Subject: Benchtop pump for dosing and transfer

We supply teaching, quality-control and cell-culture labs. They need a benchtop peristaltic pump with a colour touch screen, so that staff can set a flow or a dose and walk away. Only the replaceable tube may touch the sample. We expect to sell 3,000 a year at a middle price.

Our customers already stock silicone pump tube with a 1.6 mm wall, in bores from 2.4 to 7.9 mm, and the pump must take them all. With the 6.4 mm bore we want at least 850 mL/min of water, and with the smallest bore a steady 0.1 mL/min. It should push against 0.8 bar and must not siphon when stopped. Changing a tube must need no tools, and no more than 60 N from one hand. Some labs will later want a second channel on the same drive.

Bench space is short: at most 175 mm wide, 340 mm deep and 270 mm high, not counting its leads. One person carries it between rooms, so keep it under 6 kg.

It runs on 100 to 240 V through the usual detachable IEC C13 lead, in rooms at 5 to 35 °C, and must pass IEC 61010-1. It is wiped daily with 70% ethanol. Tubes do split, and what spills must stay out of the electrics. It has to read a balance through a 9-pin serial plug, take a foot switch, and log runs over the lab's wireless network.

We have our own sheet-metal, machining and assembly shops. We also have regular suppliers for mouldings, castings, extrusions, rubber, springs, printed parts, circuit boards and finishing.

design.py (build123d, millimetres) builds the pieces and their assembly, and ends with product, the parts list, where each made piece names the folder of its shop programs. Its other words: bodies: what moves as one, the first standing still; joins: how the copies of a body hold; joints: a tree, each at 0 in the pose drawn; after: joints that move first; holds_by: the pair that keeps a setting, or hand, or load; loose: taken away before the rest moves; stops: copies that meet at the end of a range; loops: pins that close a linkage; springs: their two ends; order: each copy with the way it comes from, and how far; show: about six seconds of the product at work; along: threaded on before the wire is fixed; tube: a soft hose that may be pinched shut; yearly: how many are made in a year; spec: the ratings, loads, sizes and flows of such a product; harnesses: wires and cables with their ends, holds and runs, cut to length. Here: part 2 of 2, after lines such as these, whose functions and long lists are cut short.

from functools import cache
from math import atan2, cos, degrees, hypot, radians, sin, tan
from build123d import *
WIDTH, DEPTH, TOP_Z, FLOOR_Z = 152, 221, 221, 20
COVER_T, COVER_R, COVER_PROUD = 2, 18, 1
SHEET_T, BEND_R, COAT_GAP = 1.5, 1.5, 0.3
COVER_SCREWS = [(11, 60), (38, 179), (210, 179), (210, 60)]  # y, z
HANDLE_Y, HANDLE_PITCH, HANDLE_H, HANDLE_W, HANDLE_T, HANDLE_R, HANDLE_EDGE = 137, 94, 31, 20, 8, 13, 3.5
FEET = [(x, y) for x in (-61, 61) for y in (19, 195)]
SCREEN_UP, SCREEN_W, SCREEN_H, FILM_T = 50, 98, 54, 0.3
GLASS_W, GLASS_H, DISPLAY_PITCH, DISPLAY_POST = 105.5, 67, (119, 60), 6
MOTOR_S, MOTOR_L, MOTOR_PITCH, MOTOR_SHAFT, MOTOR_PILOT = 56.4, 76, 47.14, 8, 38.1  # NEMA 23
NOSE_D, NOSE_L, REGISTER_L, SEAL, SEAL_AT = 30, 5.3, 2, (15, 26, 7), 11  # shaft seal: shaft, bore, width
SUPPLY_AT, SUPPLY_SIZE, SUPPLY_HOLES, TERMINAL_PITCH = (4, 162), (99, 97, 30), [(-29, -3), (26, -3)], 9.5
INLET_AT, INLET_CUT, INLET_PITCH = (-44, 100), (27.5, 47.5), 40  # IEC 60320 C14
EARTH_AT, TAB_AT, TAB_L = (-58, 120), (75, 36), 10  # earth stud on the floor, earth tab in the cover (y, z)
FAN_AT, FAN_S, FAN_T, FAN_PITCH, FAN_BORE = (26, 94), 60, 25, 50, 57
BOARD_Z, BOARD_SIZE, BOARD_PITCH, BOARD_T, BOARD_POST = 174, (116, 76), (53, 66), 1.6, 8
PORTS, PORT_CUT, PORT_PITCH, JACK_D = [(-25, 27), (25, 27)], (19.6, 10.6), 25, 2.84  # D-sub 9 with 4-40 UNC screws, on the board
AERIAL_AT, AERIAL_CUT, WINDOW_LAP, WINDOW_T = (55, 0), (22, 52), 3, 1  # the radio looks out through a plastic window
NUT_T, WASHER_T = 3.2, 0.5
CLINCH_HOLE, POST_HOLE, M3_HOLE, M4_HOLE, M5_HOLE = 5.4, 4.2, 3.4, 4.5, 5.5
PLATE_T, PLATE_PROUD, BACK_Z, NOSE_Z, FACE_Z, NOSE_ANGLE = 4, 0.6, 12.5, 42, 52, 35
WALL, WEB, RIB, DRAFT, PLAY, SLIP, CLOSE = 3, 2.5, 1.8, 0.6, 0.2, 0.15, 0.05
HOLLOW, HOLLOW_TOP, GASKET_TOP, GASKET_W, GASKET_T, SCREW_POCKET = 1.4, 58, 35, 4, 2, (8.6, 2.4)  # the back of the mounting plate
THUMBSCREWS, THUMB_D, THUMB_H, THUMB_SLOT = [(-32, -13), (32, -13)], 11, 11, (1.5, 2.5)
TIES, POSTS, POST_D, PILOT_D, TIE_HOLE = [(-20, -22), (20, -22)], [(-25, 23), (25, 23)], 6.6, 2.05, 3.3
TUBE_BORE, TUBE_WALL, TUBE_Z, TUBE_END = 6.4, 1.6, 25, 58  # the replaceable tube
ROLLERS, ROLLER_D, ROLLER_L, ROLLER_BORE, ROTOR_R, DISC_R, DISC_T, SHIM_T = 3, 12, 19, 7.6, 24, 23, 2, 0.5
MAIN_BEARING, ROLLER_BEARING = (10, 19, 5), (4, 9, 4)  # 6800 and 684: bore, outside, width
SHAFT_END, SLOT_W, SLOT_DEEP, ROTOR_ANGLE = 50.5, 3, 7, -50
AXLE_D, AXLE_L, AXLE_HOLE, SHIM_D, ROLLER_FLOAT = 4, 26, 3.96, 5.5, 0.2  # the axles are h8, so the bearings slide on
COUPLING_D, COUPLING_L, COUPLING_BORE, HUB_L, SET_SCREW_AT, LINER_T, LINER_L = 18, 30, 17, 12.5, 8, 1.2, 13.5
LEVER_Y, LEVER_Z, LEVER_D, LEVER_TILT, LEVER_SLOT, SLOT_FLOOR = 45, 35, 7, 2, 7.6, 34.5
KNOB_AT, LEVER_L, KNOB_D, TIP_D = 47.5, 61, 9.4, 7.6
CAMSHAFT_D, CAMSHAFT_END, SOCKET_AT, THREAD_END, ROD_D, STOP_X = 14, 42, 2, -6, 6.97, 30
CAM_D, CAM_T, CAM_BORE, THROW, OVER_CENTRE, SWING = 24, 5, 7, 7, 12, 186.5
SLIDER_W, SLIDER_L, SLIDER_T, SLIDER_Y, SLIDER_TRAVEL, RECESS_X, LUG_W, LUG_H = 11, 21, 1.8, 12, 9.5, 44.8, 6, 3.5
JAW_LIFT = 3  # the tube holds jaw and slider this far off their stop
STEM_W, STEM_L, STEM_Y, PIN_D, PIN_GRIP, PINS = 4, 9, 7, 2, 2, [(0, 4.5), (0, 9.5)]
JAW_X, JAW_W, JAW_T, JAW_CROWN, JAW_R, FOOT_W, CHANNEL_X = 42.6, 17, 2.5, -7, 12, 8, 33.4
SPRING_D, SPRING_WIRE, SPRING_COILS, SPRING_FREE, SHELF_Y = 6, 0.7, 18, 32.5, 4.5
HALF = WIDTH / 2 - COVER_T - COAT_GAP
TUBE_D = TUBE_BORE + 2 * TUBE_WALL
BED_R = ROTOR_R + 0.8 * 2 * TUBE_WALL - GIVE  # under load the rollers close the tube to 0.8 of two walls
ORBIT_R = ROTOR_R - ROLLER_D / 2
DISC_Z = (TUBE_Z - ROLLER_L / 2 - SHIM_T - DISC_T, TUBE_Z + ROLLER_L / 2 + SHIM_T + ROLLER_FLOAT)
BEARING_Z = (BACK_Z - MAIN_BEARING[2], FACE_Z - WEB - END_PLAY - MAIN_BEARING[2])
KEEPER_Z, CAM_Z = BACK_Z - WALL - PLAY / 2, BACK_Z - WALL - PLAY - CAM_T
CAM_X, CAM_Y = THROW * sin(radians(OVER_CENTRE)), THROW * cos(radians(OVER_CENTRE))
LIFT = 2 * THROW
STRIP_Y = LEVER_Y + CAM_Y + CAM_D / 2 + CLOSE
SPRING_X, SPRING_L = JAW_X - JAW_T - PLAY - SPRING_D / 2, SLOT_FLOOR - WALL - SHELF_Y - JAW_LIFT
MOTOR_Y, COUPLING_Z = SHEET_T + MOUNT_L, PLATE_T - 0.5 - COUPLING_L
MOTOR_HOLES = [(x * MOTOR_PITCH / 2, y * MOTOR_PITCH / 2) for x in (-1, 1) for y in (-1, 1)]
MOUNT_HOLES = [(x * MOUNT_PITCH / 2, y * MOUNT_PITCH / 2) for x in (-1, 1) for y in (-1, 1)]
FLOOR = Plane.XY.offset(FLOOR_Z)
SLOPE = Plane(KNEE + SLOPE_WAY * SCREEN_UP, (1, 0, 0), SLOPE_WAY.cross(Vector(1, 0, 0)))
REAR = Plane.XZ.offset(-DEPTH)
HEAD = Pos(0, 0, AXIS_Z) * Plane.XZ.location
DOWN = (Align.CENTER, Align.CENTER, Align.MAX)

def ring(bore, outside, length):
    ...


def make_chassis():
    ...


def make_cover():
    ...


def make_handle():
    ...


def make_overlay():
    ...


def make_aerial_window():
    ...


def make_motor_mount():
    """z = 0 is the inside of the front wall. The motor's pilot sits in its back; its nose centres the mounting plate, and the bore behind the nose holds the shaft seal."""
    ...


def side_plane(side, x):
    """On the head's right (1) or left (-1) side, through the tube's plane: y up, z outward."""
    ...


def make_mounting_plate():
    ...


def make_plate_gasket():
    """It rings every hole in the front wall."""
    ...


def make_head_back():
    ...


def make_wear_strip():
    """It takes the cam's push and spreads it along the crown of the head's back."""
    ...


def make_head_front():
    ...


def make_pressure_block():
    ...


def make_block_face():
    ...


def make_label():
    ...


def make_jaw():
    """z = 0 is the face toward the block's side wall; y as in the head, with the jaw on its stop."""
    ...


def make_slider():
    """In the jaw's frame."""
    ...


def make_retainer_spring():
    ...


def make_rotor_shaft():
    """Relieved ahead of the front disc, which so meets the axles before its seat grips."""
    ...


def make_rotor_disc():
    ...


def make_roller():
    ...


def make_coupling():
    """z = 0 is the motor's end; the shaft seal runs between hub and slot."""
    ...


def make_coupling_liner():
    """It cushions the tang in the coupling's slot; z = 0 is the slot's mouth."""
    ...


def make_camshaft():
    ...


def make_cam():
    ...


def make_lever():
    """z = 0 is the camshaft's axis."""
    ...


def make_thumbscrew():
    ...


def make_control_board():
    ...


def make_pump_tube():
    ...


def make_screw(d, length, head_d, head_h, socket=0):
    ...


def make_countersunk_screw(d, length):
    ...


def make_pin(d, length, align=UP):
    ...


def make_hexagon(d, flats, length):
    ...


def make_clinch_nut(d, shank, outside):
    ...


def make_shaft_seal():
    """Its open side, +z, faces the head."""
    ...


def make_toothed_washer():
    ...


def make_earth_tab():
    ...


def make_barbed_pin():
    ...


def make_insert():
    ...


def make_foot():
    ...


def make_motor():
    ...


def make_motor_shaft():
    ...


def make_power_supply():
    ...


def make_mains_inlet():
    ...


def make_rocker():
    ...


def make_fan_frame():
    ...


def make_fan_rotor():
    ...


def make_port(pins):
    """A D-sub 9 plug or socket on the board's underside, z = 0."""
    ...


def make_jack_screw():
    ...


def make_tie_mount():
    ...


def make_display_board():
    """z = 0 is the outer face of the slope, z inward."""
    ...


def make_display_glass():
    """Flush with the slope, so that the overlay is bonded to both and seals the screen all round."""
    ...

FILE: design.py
def grid(pitch, across=2):
    return GridLocations(*pitch, across, 2).locations


FLIP = Rot(180, 0, 0)
ROTOR = HEAD * Rot(0, 0, ROTOR_ANGLE)
LEVER = HEAD * Pos(0, LEVER_Y) * Rot(0, 0, LEVER_TILT)
AXLES = [ROTOR * Rot(0, 0, 360 * k / ROLLERS) * Pos(ORBIT_R, 0, TUBE_Z - ROLLER_L / 2) for k in range(ROLLERS)]
RETAINERS = [HEAD * side_plane(side, JAW_X).location * Pos(0, JAW_LIFT) for side in (1, -1)]
SIDES = [Pos(0, y, z) * Rot(0, side * 90, 0) for side in (1, -1) for y, z in COVER_SCREWS]
INLET = REAR.location * Pos(INLET_AT) * Rot(0, 180, 0)
FAN = REAR.location * Pos(*FAN_AT, SHEET_T)
BOARD = REAR.location * Pos(0, BOARD_Z, BOARD_POST)
SUPPLY = FLOOR.location * Pos(*SUPPLY_AT, SHEET_T)
EARTH, EARTH_STACK = FLOOR.location * Pos(EARTH_AT), [SHEET_T + k * (WASHER_T + NUT_T) for k in range(4)]
TAB = Pos(COVER_T - WIDTH / 2, *TAB_AT) * Rot(0, 90, 0)
TIE_MOUNTS = [SUPPLY * Pos(-22, y, SUPPLY_SIZE[2]) for y in (-30, 24)]
MOUNT = HEAD * Pos(0, 0, -SHEET_T)

if __name__ == "__main__":
    clinch_nut, button_screw, m3_screw = make_clinch_nut(4, CLINCH_HOLE, 7.9), make_screw(4, 8, 7.6, 2.2, 2.5), make_screw(3, 6, 5.6, 2.4)
    foot, foot_screw, nut, washer = make_foot(), make_screw(4, 8, 8, 3.1), make_hexagon(4, 7, NUT_T), make_toothed_washer()
    handle_screw, fan_screw, motor_screw = make_screw(5, 12, 9.5, 3.7), make_screw(4.8, 9.5, 9.5, 3.7), make_screw(4, 14, 8, 3.1)
    supply_screw, tie_screw, plate_screw, insert = make_screw(3, 5, 5.6, 2.4), make_screw(2.9, 32, 5.5, 2.4), make_countersunk_screw(4, 12), make_insert()
    display_post, board_post, mount_screw = ring(3, POST_HOLE, DISPLAY_POST), ring(3, POST_HOLE, BOARD_POST), make_screw(4, 10, 7.6, 2.2, 2.5)
    disc, roller, axle, shim, keeper = make_rotor_disc(), make_roller(), make_pin(AXLE_D, AXLE_L), ring(4.1, SHIM_D, SHIM_T), ring(3.2, 12, 1)
    main_inner, main_outer, small_inner, small_outer = ring(10, 12.9, 5), ring(13.1, 19, 5), ring(4, 5.6, 4), ring(5.8, 9, 4)
    jaw, slider, spring, thumbscrew, jack_screw = make_jaw(), make_slider(), make_retainer_spring(), make_thumbscrew(), make_jack_screw()
    supply_washer, barbed_pin, tie_mount = ring(3.2, 7, WASHER_T), make_barbed_pin(), make_tie_mount()
    inlet_nut, inlet_screw, spacer = make_clinch_nut(3, POST_HOLE, 6.3), make_countersunk_screw(3, 8), ring(4.1, SHIM_D, ROLLER_L - 2 * ROLLER_BEARING[2])
    roller_ends = [at * Pos(0, 0, z) for at in AXLES for z in (0, ROLLER_L - ROLLER_BEARING[2])]
    assembly = Compound(children=[
        Location() * make_chassis(),  # Chassis-1
        Location() * make_cover(),  # Cover-1
        TAB * make_earth_tab(),  # Earth tab-1
        Pos(0, HANDLE_Y, TOP_Z) * make_handle(),  # Handle-1
        *[Pos(0, HANDLE_Y + y * HANDLE_PITCH / 2, TOP_Z - COVER_T) * FLIP * handle_screw for y in (-1, 1)],  # Handle screw
        *[at * Pos(0, 0, WIDTH / 2) * button_screw for at in SIDES],  # Cover screw
        *[at * Pos(0, 0, HALF - SHEET_T) * FLIP * clinch_nut for at in SIDES],  # Flange nut
        *[Pos(x, y, FLOOR_Z + SHEET_T) * clinch_nut for x, y in FEET],  # Floor nut
        *[Pos(x, y, FLOOR_Z) * foot for x, y in FEET],  # Foot
        *[Pos(x, y, FLOOR_Z - 2.8) * FLIP * foot_screw for x, y in FEET],  # Foot screw
        SLOPE.location * FLIP * make_overlay(),  # Overlay-1
        SLOPE.location * make_display_glass(),  # Display screen-1
        SLOPE.location * make_display_board(),  # Display module-1
        *[SLOPE.location * at * display_post for at in grid(DISPLAY_PITCH)],  # Display standoff
        *[SLOPE.location * at * Pos(0, 0, DISPLAY_POST + BOARD_T) * m3_screw for at in grid(DISPLAY_PITCH)],  # Display screw
        BOARD * Pos(*AERIAL_AT, -BOARD_POST) * FLIP * make_aerial_window(),  # Aerial window-1
        BOARD * make_control_board(),  # Control board-1
        *[BOARD * at * Pos(0, 0, -BOARD_POST) * board_post for at in grid(BOARD_PITCH, 3)],  # Board standoff
        *[BOARD * at * Pos(0, 0, BOARD_T) * m3_screw for at in grid(BOARD_PITCH, 3)],  # Board screw
        BOARD * Pos(PORTS[0]) * make_port(True),  # Balance port-1
        BOARD * Pos(PORTS[1]) * make_port(False),  # Link port-1
        *[BOARD * Pos(x + side * PORT_PITCH / 2, y, -BOARD_POST) * FLIP * jack_screw for x, y in PORTS for side in (-1, 1)],  # Jack screw
        SUPPLY * make_power_supply(),  # Power supply-1
        *[SUPPLY * Pos(x, y, -SHEET_T) * FLIP * supply_washer for x, y in SUPPLY_HOLES],  # Supply washer
        *[SUPPLY * Pos(x, y, -SHEET_T - WASHER_T) * FLIP * supply_screw for x, y in SUPPLY_HOLES],  # Supply screw
        *[at * tie_mount for at in TIE_MOUNTS],  # Tie mount
        INLET * make_mains_inlet(),  # Mains inlet-1
        INLET * Pos(0, 14, 2) * Rot(0, -9, 0) * make_rocker(),  # Rocker-1
        *[INLET * Pos(side * INLET_PITCH / 2, 0, -SHEET_T) * FLIP * inlet_nut for side in (-1, 1)],  # Inlet nut
        *[INLET * Pos(side * INLET_PITCH / 2, 0, 3) * inlet_screw for side in (-1, 1)],  # Inlet screw
        EARTH * make_pin(4, 20),  # Earth stud-1
        *[EARTH * Pos(0, 0, z) * washer for z in EARTH_STACK],  # Toothed washer
        *[EARTH * Pos(0, 0, z + WASHER_T) * nut for z in EARTH_STACK],  # Earth nut
        FAN * make_fan_frame(),  # Fan frame-1
        FAN * make_fan_rotor(),  # Fan rotor-1
        *[FAN * at * Pos(0, 0, -SHEET_T) * FLIP * fan_screw for at in grid((FAN_PITCH, FAN_PITCH))],  # Fan screw
        HEAD * Pos(0, 0, -MOTOR_Y) * make_motor(),  # Motor-1
        ROTOR * Pos(0, 0, -MOTOR_Y) * make_motor_shaft(),  # Motor shaft-1
        MOUNT * make_motor_mount(),  # Motor mount-1
        MOUNT * Pos(0, 0, -SEAL_AT) * make_shaft_seal(),  # Shaft seal-1
        *[HEAD * Pos(x, y) * mount_screw for x, y in MOUNT_HOLES],  # Mount screw
        *[HEAD * Pos(x, y, -MOTOR_Y - 5) * FLIP * motor_screw for x, y in MOTOR_HOLES],  # Motor screw
        ROTOR * Pos(0, 0, COUPLING_Z) * make_coupling(),  # Coupling-1
        ROTOR * Pos(0, 0, COUPLING_Z + COUPLING_L) * make_coupling_liner(),  # Coupling liner-1
        ROTOR * Pos(0, MOTOR_SHAFT / 2 + 4.5, COUPLING_Z + SET_SCREW_AT) * Rot(-90, 0, 0) * make_pin(4, 5, DOWN),  # Set screw-1
        HEAD * make_mounting_plate(),  # Mounting plate-1
        HEAD * Pos(0, 0, HOLLOW - GASKET_T) * make_plate_gasket(),  # Plate gasket-1
        *[HEAD * Pos(x, y, PLATE_T) * plate_screw for x, y in MOTOR_HOLES],  # Plate screw
        *[HEAD * Pos(x, y, PLATE_T) * insert for x, y in THUMBSCREWS],  # Insert
        HEAD * make_head_back(),  # Head back-1
        HEAD * Pos(0, STRIP_Y, BACK_Z - WALL - CAM_T) * make_wear_strip(),  # Wear strip-1
        HEAD * make_head_front(),  # Head front-1
        *[HEAD * Pos(x, y, BACK_Z - WALL) * FLIP * tie_screw for x, y in TIES],  # Head screw
        ROTOR * make_rotor_shaft(),  # Rotor shaft-1
        *[ROTOR * Pos(0, 0, z) * disc for z in DISC_Z],  # Rotor disc
        *[HEAD * Pos(0, 0, z) * main_inner for z in BEARING_Z],  # Main inner ring
        *[HEAD * Pos(0, 0, z) * main_outer for z in BEARING_Z],  # Main outer ring
        *[at * roller for at in AXLES],  # Roller
        *[at * Pos(0, 0, -SHIM_T - DISC_T) * axle for at in AXLES],  # Axle
        *[at * small_inner for at in roller_ends],  # Roller inner ring
        *[at * small_outer for at in roller_ends],  # Roller outer ring
        *[at * Pos(0, 0, ROLLER_BEARING[2]) * spacer for at in AXLES],  # Bearing spacer
        *[at * Pos(0, 0, z) * shim for at in AXLES for z in (-SHIM_T, ROLLER_L)],  # Shim
        HEAD * make_pressure_block(),  # Pressure block-1
        HEAD * make_block_face(),  # Block face-1
        HEAD * Pos(0, 0, FACE_Z - FILM_T - PLAY) * make_label(),  # Label-1
        *[HEAD * Pos(x, y, KEEPER_Z - 1) * keeper for x, y in POSTS],  # Guide washer
        *[HEAD * Pos(x, y, KEEPER_Z - 1) * FLIP * tie_screw for x, y in POSTS],  # Guide screw
        LEVER * make_camshaft(),  # Camshaft-1
        HEAD * Pos(CAM_X, LEVER_Y + CAM_Y, CAM_Z) * Rot(0, 0, 90 - OVER_CENTRE) * make_cam(),  # Cam-1
        LEVER * Pos(0, 0, LEVER_Z) * Rot(0, 90, 0) * make_lever(),  # Lever-1
        *[at * jaw for at in RETAINERS],  # Jaw
        *[at * slider for at in RETAINERS],  # Slider
        *[at * Pos(x, y) * barbed_pin for at in RETAINERS for x, y in PINS],  # Barbed pin
        *[at * Pos(0, SHELF_Y, SPRING_X - JAW_X) * Rot(-90, 0, 0) * spring for at in RETAINERS],  # Retainer spring
        *[HEAD * Pos(x, y, FACE_Z) * Rot(0, 0, ROTOR_ANGLE) * thumbscrew for x, y in THUMBSCREWS],  # Thumbscrew
        HEAD * Pos(0, 0, TUBE_Z) * make_pump_tube(),  # Pump tube-1
    ])


def copies(name, count):
    return [f"{name}-{k + 1}" for k in range(count)]


def at(place, x=0, y=0, z=0):
    """A point of that frame, in the product's frame."""
    return [round(v, 2) for v in (place * Pos(x, y, z)).position]


def made(folder, material, finish):
    return {"folder": folder, "material": material, "finish": finish}


def thread(male, d, pitch, start, end):
    return {"threads": [{"male": male, "d": d, "pitch": pitch, "from": start, "to": end}]}


def put(names, way, travel, *onward):
    """A step of assembly; onward: further moves on the way out."""
    names = [names] if isinstance(names, str) else names
    return {"put": names, "path": [Vector(way) * travel, *onward]} if onward else {"put": names, "from": list(way), "travel": travel}


CREAM, WHITE, STEEL = "#ddd6c0 paint", "#ececea plastic", "stainless steel"
MOTOR = "two-phase hybrid stepper motor, NEMA 23 frame, 76 long, 1.8 degrees, 2 A, 1.9 N m"
FAN_NAME = "axial fan 60 x 60 x 25, 24 V, 38 m3/h"
INLET_NAME = "IEC appliance inlet with switch and fuse T2A, C14, 10 A, screwed"
DISPLAY = "colour LCD touch display module 4.3 inch, serial, 5 V 1.5 W"
AHEAD, BEHIND, ABOVE, BELOW, RIGHT, LEFT = (0, -1, 0), (0, 1, 0), (0, 0, 1), (0, 0, -1), (1, 0, 0), (-1, 0, 0)
INWARD, OUT = SLOPE.z_dir, (WIDTH + 20, 0, 0)
TERMINALS = {name: at(SUPPLY, 9.5 - SUPPLY_SIZE[0] / 2, k * TERMINAL_PITCH, 17) for k, name in enumerate(("+V", "-V", "PE", "N", "L"))}
KNOB, LUG, IN_TUBE = at(LEVER, LEVER_L - 6, 0, LEVER_Z), at(RETAINERS[0], 0, SLIDER_Y + 3, 6.5), at(HEAD, TUBE_END - 5, -9.8, TUBE_Z)


def tabs(**pins):
    places = {name: at(INLET, x, y, -32) for name, (x, y) in pins.items()}
    return {"on": "Mains inlet-1", "by": "spade 4.8", "at": [sum(v) / len(v) for v in zip(*places.values())], "pins": places, "out": AHEAD, "after": "Inlet screw-2"}


def forks(*names):
    places = {name: TERMINALS[name] for name in names}
    return {"on": "Power supply-1", "by": "fork", "at": [sum(v) / len(v) for v in zip(*places.values())], "pins": places, "out": LEFT, "row": ABOVE}


def socket(ref):
    return {"board": "Control board-1", "ref": ref}


def earth_ring(level, out):
    return {"on": "Earth stud-1", "by": "ring M4", "at": at(EARTH, z=EARTH_STACK[level]), "out": out, "row": ABOVE}


def tied(k):
    return {"holds": {"tie": {"tie": f"Tie mount-{k}", "at": at(TIE_MOUNTS[k - 1], z=6.5), "along": RIGHT}}}


def harness(name, ends, runs, wires, after="Jack screw-4"):
    return {"name": name, "after": after, "ends": ends, "runs": runs, "wires": wires}


product = {
    "name": "Benchtop touchscreen peristaltic pump",
    "yearly": 3000,
    "pieces": {
        "Chassis": made("chassis", "steel DC01", CREAM),
        "Cover": made("cover", "steel DC01", CREAM),
        "Handle": made("handle", "aluminium 6063-T6", "aluminium"),
        "Overlay": made("overlay", "PET", "#f4f4f2 plastic"),
        "Aerial window": made("aerial_window", "PC", "dark grey plastic"),
        "Motor mount": made("motor_mount", "aluminium 6063-T6", "aluminium"),
        "Plate gasket": made("plate_gasket", "foam", "black foam"),  # closed-cell EPDM, self-adhesive, squeezed 30%
        "Wear strip": made("wear_strip", "phosphor bronze", "bronze"),
        "Coupling liner": made("coupling_liner", "TPU", "black plastic"),
        "Control board": made("control_board", "FR4", "green plastic"),
        "Mounting plate": made("mounting_plate", "PC-ABS", WHITE),
        "Head back": made("head_back", "PSU", WHITE),
        "Head front": made("head_front", "PSU", WHITE),
        "Pressure block": made("pressure_block", "PSU", WHITE),
        "Block face": made("block_face", "PSU", WHITE),
        "Label": made("label", "PET", "#77786f plastic"),
        "Jaw": made("jaw", "acetal (POM)", WHITE),
        "Slider": made("slider", "acetal (POM)", WHITE),
        "Retainer spring": made("retainer_spring", "stainless steel 304", STEEL),
        "Rotor shaft": made("rotor_shaft", "stainless steel 303", STEEL),
        "Rotor disc": made("rotor_disc", "stainless steel 304", STEEL),
        "Roller": made("roller", "stainless steel 304", STEEL),
        "Coupling": made("coupling", "stainless steel 303", STEEL),
        "Camshaft": made("camshaft", "stainless steel 303", STEEL) | thread(False, 6, 1, [SOCKET_AT, 0, LEVER_Z], [-CAMSHAFT_D / 2, 0, LEVER_Z]),
        "Cam": made("cam", "stainless steel 303", STEEL),
        "Lever": made("lever", "stainless steel 303", STEEL) | thread(True, 6, 1, [0, 0, THREAD_END], [0, 0, SOCKET_AT - 1.5]),
        "Thumbscrew": made("thumbscrew", "stainless steel 303", STEEL),
        "Pump tube": {"bought": "silicone peristaltic pump tube no. 17, 6.4 x 1.6", "material": "silicone", "finish": "clear", "tube": TUBE_D},
        "Motor": {"bought": MOTOR, "material": "laminated steel", "finish": "black paint", "grams": 1040},
        "Motor shaft": {"bought": MOTOR, "material": "stainless steel 303", "finish": "ground steel", "grams": 9.4},
        "Power supply": {"bought": "enclosed power supply 100-240 V AC to 24 V 75 W, 3.2 A, 99 x 97 x 30", "material": "aluminium", "finish": "aluminium", "grams": 250,
                         "threads": [{"male": False, "d": 3, "pitch": 0.5, "from": [x, y, 0], "to": [x, y, 4]} for x, y in SUPPLY_HOLES]},
        "Mains inlet": {"bought": INLET_NAME, "material": "PA6", "finish": "black plastic", "grams": 27},
        "Rocker": {"bought": INLET_NAME, "material": "PC", "finish": "red plastic", "grams": 1.5},
        "Fan frame": {"bought": FAN_NAME, "material": "PBT-GF30", "finish": "black plastic", "grams": 38},
        "Fan rotor": {"bought": FAN_NAME, "material": "PBT-GF30", "finish": "dark grey plastic", "grams": 26},
        "Display module": {"bought": DISPLAY, "material": "FR4", "finish": "green plastic", "grams": 40},
        "Display screen": {"bought": DISPLAY, "material": "glass", "finish": "#1f78dc plastic", "grams": 70},
        "Foot": {"bought": "screw-on rubber foot 20 x 20 with steel washer, M4", "material": "rubber", "finish": "black rubber", "grams": 6.4},
        "Shaft seal": {"bought": "rotary shaft seal 15 x 26 x 7, type A, nbr", "material": "rubber", "finish": "black rubber", "grams": 5},
        "Axle": {"bought": "dowel pin ISO 2338, 4 h8 x 26, stainless", "material": "stainless steel 303", "finish": STEEL},
        **{name: {"bought": f"D-sub 9 {kind}, straight, for boards, 4-40 UNC bushes", "material": "PBT-GF30", "finish": "zinc steel", "grams": 6,
                  "threads": [{"male": False, "d": JACK_D, "pitch": 0.635, "from": [x, 0, SHEET_T - BOARD_POST], "to": [x, 0, -1]} for x in (-PORT_PITCH / 2, PORT_PITCH / 2)]}
           for name, kind in (("Balance port", "plug"), ("Link port", "socket"))},
        "Jack screw": {"bought": "D-sub jack screw 4-40 UNC x 6", "material": "brass", "finish": "nickel"} | thread(True, JACK_D, 0.635, [0, 0, 0], [0, 0, -6]),
        "Tie mount": {"bought": "self-adhesive cable tie mount 19 x 19", "material": "PA6", "finish": WHITE},
        "Shim": {"bought": "shim ring 4 x 5.5 x 0.5", "material": "stainless steel 304", "finish": STEEL},
        "Bearing spacer": {"bought": "bearing spacer sleeve 4 x 5.5 x 11", "material": "stainless steel 304", "finish": STEEL},  # keeps the push of fitting off the balls
        "Toothed washer": {"bought": "toothed lock washer DIN 6797 A, M4", "material": "spring steel", "finish": "zinc steel"},
        "Earth tab": {"bought": "weld-on earth tab 6.3 x 0.8", "material": "steel DC01", "finish": "nickel"},
        "Barbed pin": {"bought": "double barbed pin for plastics 2 x 4", "material": "stainless steel 303", "finish": STEEL},
        "Guide washer": {"bought": "penny washer M3, 3.2 x 12 x 1", "material": "stainless steel 304", "finish": STEEL},
        **{name: {"bought": size, "material": "stainless steel 304", "finish": STEEL} for name, size in {
            "Cover screw": "ISO7380 M4x8", "Plate screw": "ISO10642 M4x12", "Head screw": "TAPPING 2.9x32", "Guide screw": "TAPPING 2.9x32"}.items()},
        **{f"{place} {side} ring": {"bought": f"BEARING {size}", "material": "stainless steel 440C", "finish": STEEL}  # with rubber seals, 2RS
           for place, size in (("Main", 6800), ("Roller", 684)) for side in ("inner", "outer")},
        **{name: {"bought": size} for name, size in {
            "Handle screw": "ISO7045 M5x12", "Flange nut": "CLINCH M4", "Floor nut": "CLINCH M4", "Foot screw": "ISO7045 M4x8",
            "Display standoff": "STANDOFF M3x6", "Display screw": "ISO7045 M3x6", "Board standoff": "STANDOFF M3x8", "Board screw": "ISO7045 M3x6",
            "Supply screw": "ISO7045 M3x5", "Supply washer": "ISO7089 M3", "Earth stud": "STUD M4x20", "Earth nut": "ISO4032 M4",
            "Fan screw": "TAPPING 4.8x9.5", "Inlet screw": "ISO10642 M3x8", "Inlet nut": "CLINCH M3",
            "Motor screw": "ISO7045 M4x14", "Mount screw": "ISO7380 M4x10", "Set screw": "ISO4026 M4x5", "Insert": "INSERT M4x6"}.items()},
    },
    "bodies": {
        "frame": ["Chassis-1"],
        "rotor": ["Rotor shaft-1", "Motor shaft-1", "Coupling-1", "Coupling liner-1", "Set screw-1", *copies("Rotor disc", 2), *copies("Main inner ring", 2),
                  *copies("Axle", 3), *copies("Roller inner ring", 6), *copies("Bearing spacer", 3), *copies("Shim", 6)],
        **{f"roller {k}": [f"Roller-{k}", f"Roller outer ring-{2 * k - 1}", f"Roller outer ring-{2 * k}"] for k in (1, 2, 3)},
        "block": ["Pressure block-1", "Block face-1", "Label-1", *copies("Guide washer", 2), *copies("Guide screw", 2), *copies("Retainer spring", 2)],
        "lever": ["Lever-1", "Camshaft-1", "Cam-1"],
        **{f"retainer {k}": [f"Jaw-{k}", f"Slider-{k}", f"Barbed pin-{2 * k - 1}", f"Barbed pin-{2 * k}"] for k in (1, 2)},
        "fan": ["Fan rotor-1"],
        "rocker": ["Rocker-1"],
        "tube": ["Pump tube-1"],
    },
    "joins": [
        *[[name, "Chassis-1", "press"] for name in copies("Flange nut", 8) + copies("Floor nut", 4) + copies("Display standoff", 4) + copies("Board standoff", 6)
          + copies("Inlet nut", 2) + ["Earth stud-1"]],
        ["Overlay-1", "Chassis-1", "glue"], ["Overlay-1", "Display screen-1", "glue"], ["Aerial window-1", "Chassis-1", "glue"], ["Label-1", "Block face-1", "glue"],
        ["Plate gasket-1", "Mounting plate-1", "glue"], ["Wear strip-1", "Head back-1", "glue"], ["Coupling liner-1", "Coupling-1", "glue"],
        ["Shaft seal-1", "Motor mount-1", "press"],
        ["Cam-1", "Camshaft-1", "press"],  # on a knurl, in a jig that sets its angle to the lever's hole
        *[[name, "Mounting plate-1", "press"] for name in copies("Insert", 2)],  # knurled, and pressed in hot
        *[[name, "Rotor shaft-1", "press"] for name in copies("Rotor disc", 2) + copies("Main inner ring", 2)],
        *[[axle, disc, "press"] for axle in copies("Axle", 3) for disc in copies("Rotor disc", 2)],
        *[[f"Roller outer ring-{k + 1}", f"Roller-{k // 2 + 1}", "press"] for k in range(6)],
        *[[f"Barbed pin-{k + 1}", f"{name}-{k // 2 + 1}", "press"] for k in range(4) for name in ("Jaw", "Slider")],
        ["Earth tab-1", "Cover-1", "weld"],
        # These are screwed, and the glue is thread locker
        ["Set screw-1", "Coupling-1", "glue"], ["Lever-1", "Camshaft-1", "glue"],
        *[[name, "Motor mount-1", "glue"] for name in copies("Motor screw", 4) + copies("Mount screw", 4) + copies("Plate screw", 4)],
        *[[name, "Handle-1", "glue"] for name in copies("Handle screw", 2)],
        *[[name, "Power supply-1", "glue"] for name in copies("Tie mount", 2)], ["Balance port-1", "Control board-1", "solder"], ["Link port-1", "Control board-1", "solder"],
    ],
    "joints": [
        {"name": "rotor", "type": "hinge", "on": "frame", "moves": "rotor", "at": at(HEAD, z=TUBE_Z), "axis": BEHIND},
        *[{"name": f"roller {k + 1}", "type": "hinge", "on": "rotor", "moves": f"roller {k + 1}", "at": at(p, z=ROLLER_L / 2), "axis": BEHIND} for k, p in enumerate(AXLES)],
        {"name": "block", "type": "slide", "on": "frame", "moves": "block", "at": at(HEAD, 0, LEVER_Y, BACK_Z), "axis": ABOVE, "range": [CAM_Y - THROW - 0.01, CAM_Y + THROW]},
        {"name": "lever", "type": "hinge", "on": "block", "moves": "lever", "at": at(HEAD, 0, LEVER_Y, TUBE_Z), "axis": AHEAD, "range": [0, SWING]},
        *[{"name": f"retainer {k + 1}", "type": "slide", "on": "block", "moves": f"retainer {k + 1}", "at": at(p, 0, STEM_Y), "axis": ABOVE,
           "range": [-JAW_LIFT, SLIDER_TRAVEL - JAW_LIFT], "holds_by": [f"Jaw-{k + 1}", "Pump tube-1"]} for k, p in enumerate(RETAINERS)],
        {"name": "fan", "type": "hinge", "on": "frame", "moves": "fan", "at": at(FAN), "axis": AHEAD},
        {"name": "rocker", "type": "hinge", "on": "frame", "moves": "rocker", "at": at(INLET, 0, 14, 2), "axis": ABOVE, "range": [0, 18]},
        {"name": "tube", "type": "slide", "on": "frame", "moves": "tube", "at": at(HEAD, 0, BED_R - TUBE_D / 2, TUBE_Z), "axis": (0, -0.92, 0.39), "range": [0, 40], "loose": True,
         "after": {"lever": SWING, "retainer 1": -JAW_LIFT, "retainer 2": -JAW_LIFT}},
    ],
    "loops": [{"between": ["frame", "lever"], "type": "slot", "at": at(HEAD, CAM_X, LEVER_Y + CAM_Y, CAM_Z + CAM_T / 2), "axis": AHEAD, "along": RIGHT}],
    "stops": [
        *[{"joint": "lever", "at": end, "between": ["Lever-1", "Pressure block-1"]} for end in (0, SWING)],
        *[{"joint": f"retainer {k}", "at": end, "between": [f"Slider-{k}", "Pressure block-1"]} for k in (1, 2) for end in (-JAW_LIFT, SLIDER_TRAVEL - JAW_LIFT)],
    ],
    "springs": [{"copy": f"Retainer spring-{k + 1}", "from": ["block", at(p, 0, SHELF_Y + SPRING_L, SPRING_X - JAW_X)],
                 "to": [f"retainer {k + 1}", at(p, 0, SHELF_Y, SPRING_X - JAW_X)]} for k, p in enumerate(RETAINERS)],
    "order": [
        put("Chassis-1", ABOVE, 10),
        *[put(copies("Flange nut", 8)[k:k + 2], way, 10, (0, y, 0), OUT) for k, way, y in ((0, LEFT, 60), (2, LEFT, -60), (4, RIGHT, 60), (6, RIGHT, -60))],
        put(copies("Floor nut", 4), ABOVE, 10, (0, 10, 0), OUT),
        put(copies("Display standoff", 4), -INWARD, 15), put(copies("Board standoff", 6), BEHIND, 15), put("Earth stud-1", BELOW, 20),
        put(copies("Inlet nut", 2), AHEAD, 30, OUT), put("Aerial window-1", BEHIND, 10),
        put(copies("Foot", 4), BELOW, 15), put(copies("Foot screw", 4), BELOW, 30),
        put(["Display module-1", "Display screen-1"], INWARD, 30), put(copies("Display screw", 4), INWARD, 30, OUT), put("Overlay-1", -INWARD, 10),
        {"group": "mount", "steps": [put("Motor mount-1", AHEAD, 10), put("Shaft seal-1", AHEAD, 20)]},
        {"group": "drive", "steps": [put(["Motor-1", "Motor shaft-1"], BEHIND, 10), put("Coupling-1", AHEAD, 25), put("Set screw-1", Vector(at(ROTOR, 0, 1)) - Vector(at(ROTOR)), 12),
                                     put("@mount", AHEAD, 40), put(copies("Motor screw", 4), BEHIND, 85), put("Coupling liner-1", AHEAD, 12)]},
        put("@drive", BEHIND, 30, OUT), put(copies("Mount screw", 4), AHEAD, 15),
        {"group": "plate", "steps": [put("Mounting plate-1", AHEAD, 10), put(copies("Insert", 2), AHEAD, 10), put("Plate gasket-1", BEHIND, 10)]},
        put("@plate", AHEAD, 20), put(copies("Plate screw", 4), AHEAD, 20),
        put("Power supply-1", ABOVE, 210), put(copies("Supply washer", 2), BELOW, 10), put(copies("Supply screw", 2), BELOW, 15),
        put(copies("Tie mount", 2), ABOVE, 10, OUT), put("Toothed washer-1", ABOVE, 25), put("Earth nut-1", ABOVE, 25),
        put(["Mains inlet-1", "Rocker-1"], BEHIND, 40), put(copies("Inlet screw", 2), BEHIND, 15),
        put(["Fan frame-1", "Fan rotor-1"], AHEAD, 30), put(copies("Fan screw", 4), BEHIND, 15),
        {"group": "board", "steps": [put("Control board-1", AHEAD, 10), put(["Balance port-1", "Link port-1"], BEHIND, 10)]},
        put("@board", AHEAD, 30), put(copies("Board screw", 6), AHEAD, 15), put(copies("Jack screw", 4), BEHIND, 15),
        *[put(f"{name}-{k}", ABOVE, 20) for k in (2, 3, 4) for name in ("Toothed washer", "Earth nut")],
        {"group": "lid", "steps": [put("Cover-1", ABOVE, 10), put("Earth tab-1", RIGHT, 10), put("Handle-1", ABOVE, 10), put(copies("Handle screw", 2), BELOW, 20)]},
        put("@lid", ABOVE, 210), put(copies("Cover screw", 8)[:4], RIGHT, 15), put(copies("Cover screw", 8)[4:], LEFT, 15),
        *[{"group": f"roller {k}", "steps": [put(f"Roller-{k}", AHEAD, 10), put([f"Roller inner ring-{2 * k - 1}", f"Roller outer ring-{2 * k - 1}"], BEHIND, 10),
                                             put(f"Bearing spacer-{k}", AHEAD, 20), put([f"Roller inner ring-{2 * k}", f"Roller outer ring-{2 * k}"], AHEAD, 10)]} for k in (1, 2, 3)],
        {"group": "rotor", "steps": [
            put("Rotor shaft-1", AHEAD, 10), put("Rotor disc-1", BEHIND, 25), put(copies("Axle", 3), AHEAD, 10), put(copies("Shim", 6)[::2], AHEAD, 30),
            *[put(f"@roller {k}", AHEAD, 30) for k in (1, 2, 3)], put(copies("Shim", 6)[1::2], AHEAD, 10), put("Rotor disc-2", AHEAD, 25),
            put(["Main inner ring-1", "Main outer ring-1"], BEHIND, 20), put(["Main inner ring-2", "Main outer ring-2"], AHEAD, 15)]},
        {"group": "block", "steps": [
            put("Pressure block-1", AHEAD, 10), put(copies("Retainer spring", 2), BELOW, 40), put(copies("Jaw", 2), BELOW, 35),
            put(copies("Barbed pin", 4)[:2], RIGHT, 15), put(copies("Barbed pin", 4)[2:], LEFT, 15),
            put("Slider-1", RIGHT, 15), put("Slider-2", LEFT, 15)]},
        {"group": "head", "steps": [
            put("Head back-1", AHEAD, 10), put("Wear strip-1", BEHIND, 10), put("@rotor", AHEAD, 40), put("@block", AHEAD, 50), put("Camshaft-1", AHEAD, 40), put("Cam-1", BEHIND, 10),
            put("Block face-1", AHEAD, 15), put("Label-1", AHEAD, 5), put(copies("Guide washer", 2), BEHIND, 10), put(copies("Guide screw", 2), BEHIND, 40),
            put("Head front-1", AHEAD, 50), put(copies("Head screw", 2), BEHIND, 40), put("Lever-1", Vector(at(LEVER, 1)) - Vector(at(LEVER)), 55)]},
        put("@head", AHEAD, 20), put(copies("Thumbscrew", 2), AHEAD, 65),
        put("Pump tube-1", ABOVE, LIFT, (0, -50, 0)),
    ],
    "show": [
        {"move": {"lever": SWING, "retainer 1": -JAW_LIFT, "retainer 2": -JAW_LIFT}, "seconds": 1.2}, {"move": {"lever": 0, "retainer 1": 0, "retainer 2": 0}, "seconds": 1.2},
        {"move": {"rocker": 18}, "seconds": 0.3}, {"light": True, "seconds": 0.5},
        {"move": {"rotor": 1080, "fan": 3600, **{f"roller {k}": -1080 * ROTOR_R / (ROLLER_D / 2) for k in (1, 2, 3)}}, "seconds": 3, "steady": True},
    ],
    "harnesses": [
        harness("Switch links", {"inlet": tabs(L=(7, -15.5), N=(-7, -15.5)), "switch": tabs(L=(4, 10.5), N=(-4, 10.5))}, [["inlet", 40, "switch"]],
                [["L", "inlet.L", "switch.L", "0.75 mm2 brown", 1], ["N", "inlet.N", "switch.N", "0.75 mm2 blue", 1]]),
        # The supply's terminals are tightened before the inlet goes in above them
        harness("Mains", {"switch": tabs(L=(4, 17.5), N=(-4, 17.5)), "supply": forks("L", "N")},
                [{"via": ["supply", 70, [-60, 195, 50], [-42, 188, 60], "tie", 144, [5, 170, 74], [-15, 150, 107], [-44, 155, 117], "switch"], "cover": "sleeve"}],
                [["L switched", "switch.L", "supply.L", "0.75 mm2 brown", 1], ["N switched", "switch.N", "supply.N", "0.75 mm2 blue", 1]], "Earth nut-1") | tied(2),
        # The incoming earth goes on the stud first, under a nut of its own
        harness("Earth", {"inlet": tabs(PE=(0, -11.5)), "stud": earth_ring(1, BEHIND)}, [["inlet", 105, [-38, 150, 78], [-54, 148, 42], "stud"]],
                [["PE", "inlet.PE", "stud.1", "0.75 mm2 green-yellow"]]),
        harness("Supply earth", {"supply": forks("PE"), "stud": earth_ring(2, BEHIND)}, [["stud", 70, [-64, 170, 32], "supply"]],
                [["PE", "stud.1", "supply.PE", "0.75 mm2 green-yellow"]], "Earth nut-2"),
        # Long enough to set the cover down beside the case
        harness("Cover earth", {"stud": earth_ring(3, AHEAD), "cover": {"on": "Earth tab-1", "by": "spade 6.3", "at": at(TAB, z=TAB_L), "out": RIGHT}},
                [["stud", 280, [-55, 95, 72], [-55, 90, 147], [-50, 60, 137], [-42, 65, 62], "cover"]], [["PE", "stud.1", "cover.1", "0.75 mm2 green-yellow"]], "Earth nut-3"),
        harness("Low voltage", {"supply": forks("+V", "-V"), "board": socket("J1")}, [["supply", 75, [-58, 160, 50], [-35, 135, 59], "tie", 160, [0, 125, 82], [-32, 155, 140], "board"]],
                [["VIN", "supply.+V", "board.1", "AWG20 red", 3], ["GND", "supply.-V", "board.2", "AWG20 black", 3]]) | tied(1),
        harness("Motor", {"motor": {"on": "Motor-1", "by": "lead", "at": at(HEAD, 0, MOTOR_S / 2, 8 - MOTOR_Y - MOTOR_L), "out": ABOVE, "row": RIGHT}, "board": socket("J2")},
                [{"via": ["motor", 143, "board"], "cover": "sleeve"}],
                [[net, f"motor.{k + 1}", f"board.{k + 1}", f"AWG22 {colour}", 2] for k, (net, colour) in enumerate((("A2", "green"), ("A1", "black"), ("B1", "red"), ("B2", "blue")))]),
        harness("Fan", {"fan": {"on": "Fan frame-1", "by": "lead", "at": at(FAN, 15, FAN_S / 2 - 2, FAN_T), "out": AHEAD, "row": RIGHT}, "board": socket("J4")},
                [["fan", 60, "board"]], [["+24V", "fan.1", "board.1", "AWG26 red", 0.1], ["GND", "fan.2", "board.2", "AWG26 black", 0.1]]),
        harness("Display", {"display": {"on": "Display module-1", "by": "JST XH 4", "at": at(SLOPE.location, 30, 0, DISPLAY_POST + BOARD_T + 7), "out": INWARD, "row": RIGHT}, "board": socket("J3")},
                [{"via": ["display", 182, "board"], "cover": "sleeve"}],
                [[net, f"display.{k + 1}", f"board.{k + 1}", f"AWG26 {colour}", 0.3] for k, (net, colour) in enumerate((("+5V", "red"), ("LCD_TX", "yellow"), ("LCD_RX", "white"), ("GND", "black")))]),
    ],

    "spec": {
        "size": [WIDTH + 4.4, 291, TOP_Z + HANDLE_H], "grams": 5125, "volts": 230, "watts": 75, "rpm": 300, "bar": 1, "range_c": [0, 40],
        "wetted": ["Pump tube-1"], "meets": ["water", "ethanol"],
        "flows": [{"of": "water", "bar": 1, "in": [-IN_TUBE[0], *IN_TUBE[1:]], "out": IN_TUBE, "bore": TUBE_BORE}],
        "work": [{"drive": "lever", "by": "hand", "out": "block", "travel": CAM_Y + THROW, "newtons": 100}],
        "loads": [{"joint": "rotor", "newton_metres": 0.5}, {"joint": "lever", "newtons": 50}, {"on": "Handle-1", "newtons": 100, "way": ABOVE},
                  {"on": "Pressure block-1", "newtons": 100, "way": ABOVE, "at": at(HEAD, 0, BED_R, TUBE_Z)}],
        "acts": [
            {"act": "lift", "mate": "bench", "grip": "Handle-1", "at": [0, HANDLE_Y, TOP_Z + HANDLE_H - HANDLE_T / 2], "by": ["weight"], "curve": [[0, 0], [1, 50], [100, 50]], "source": "worked"},
            {"act": "open the head", "joint": "lever", "from": 0, "to": SWING, "grip": "Lever-1", "at": KNOB, "hold": "Chassis-1",
             "by": [["Cam-1", "Wear strip-1"], ["Camshaft-1", "Pressure block-1"], "tube squeeze", "grease"], "curve": [[0, 7], [OVER_CENTRE, 4], [40, -1], [90, 0], [SWING, -0.1]], "source": "worked"},
            {"act": "lift a retainer", "joint": "retainer 1", "from": 0, "to": SLIDER_TRAVEL - JAW_LIFT, "grip": "Slider-1", "at": LUG, "hold": "Chassis-1",
             "by": ["Retainer spring-1"], "curve": [[0, 6.7], [SLIDER_TRAVEL - JAW_LIFT, 11.8]], "source": "worked"},
            {"act": "lay in the tube", "joint": "tube", "from": 40, "to": 0, "grip": "Pump tube-1", "at": IN_TUBE, "hold": "Chassis-1",
             "by": ["bending of the tube"], "curve": [[40, 0.1], [10, 1], [0, 2]], "source": "estimated"},
            {"act": "shut the head", "joint": "lever", "from": SWING, "to": 0, "grip": "Lever-1", "at": KNOB, "hold": "Chassis-1",
             "by": [["Cam-1", "Wear strip-1"], ["Camshaft-1", "Pressure block-1"], "tube squeeze", "grease"], "curve": [[SWING, 0.2], [100, 1], [55, 5], [30, 8], [OVER_CENTRE, 4], [0, 1]], "source": "worked"},
            {"act": "switch on", "joint": "rocker", "from": 0, "to": 18, "grip": "Rocker-1", "at": at(INLET, 7, 14, 5), "hold": "Chassis-1",
             "by": ["the bought switch's snap spring"], "curve": [[0, 1], [8, 5], [12, -1], [18, 3]], "source": "estimated"},
            {"act": "key press", "mate": "touch screen", "grip": "Display screen-1", "at": at(SLOPE.location), "hold": "Chassis-1",
             "by": ["the bought touch panel"], "curve": [[0, 0], [0.1, 1]], "source": "estimated"},
        ],
    },
}
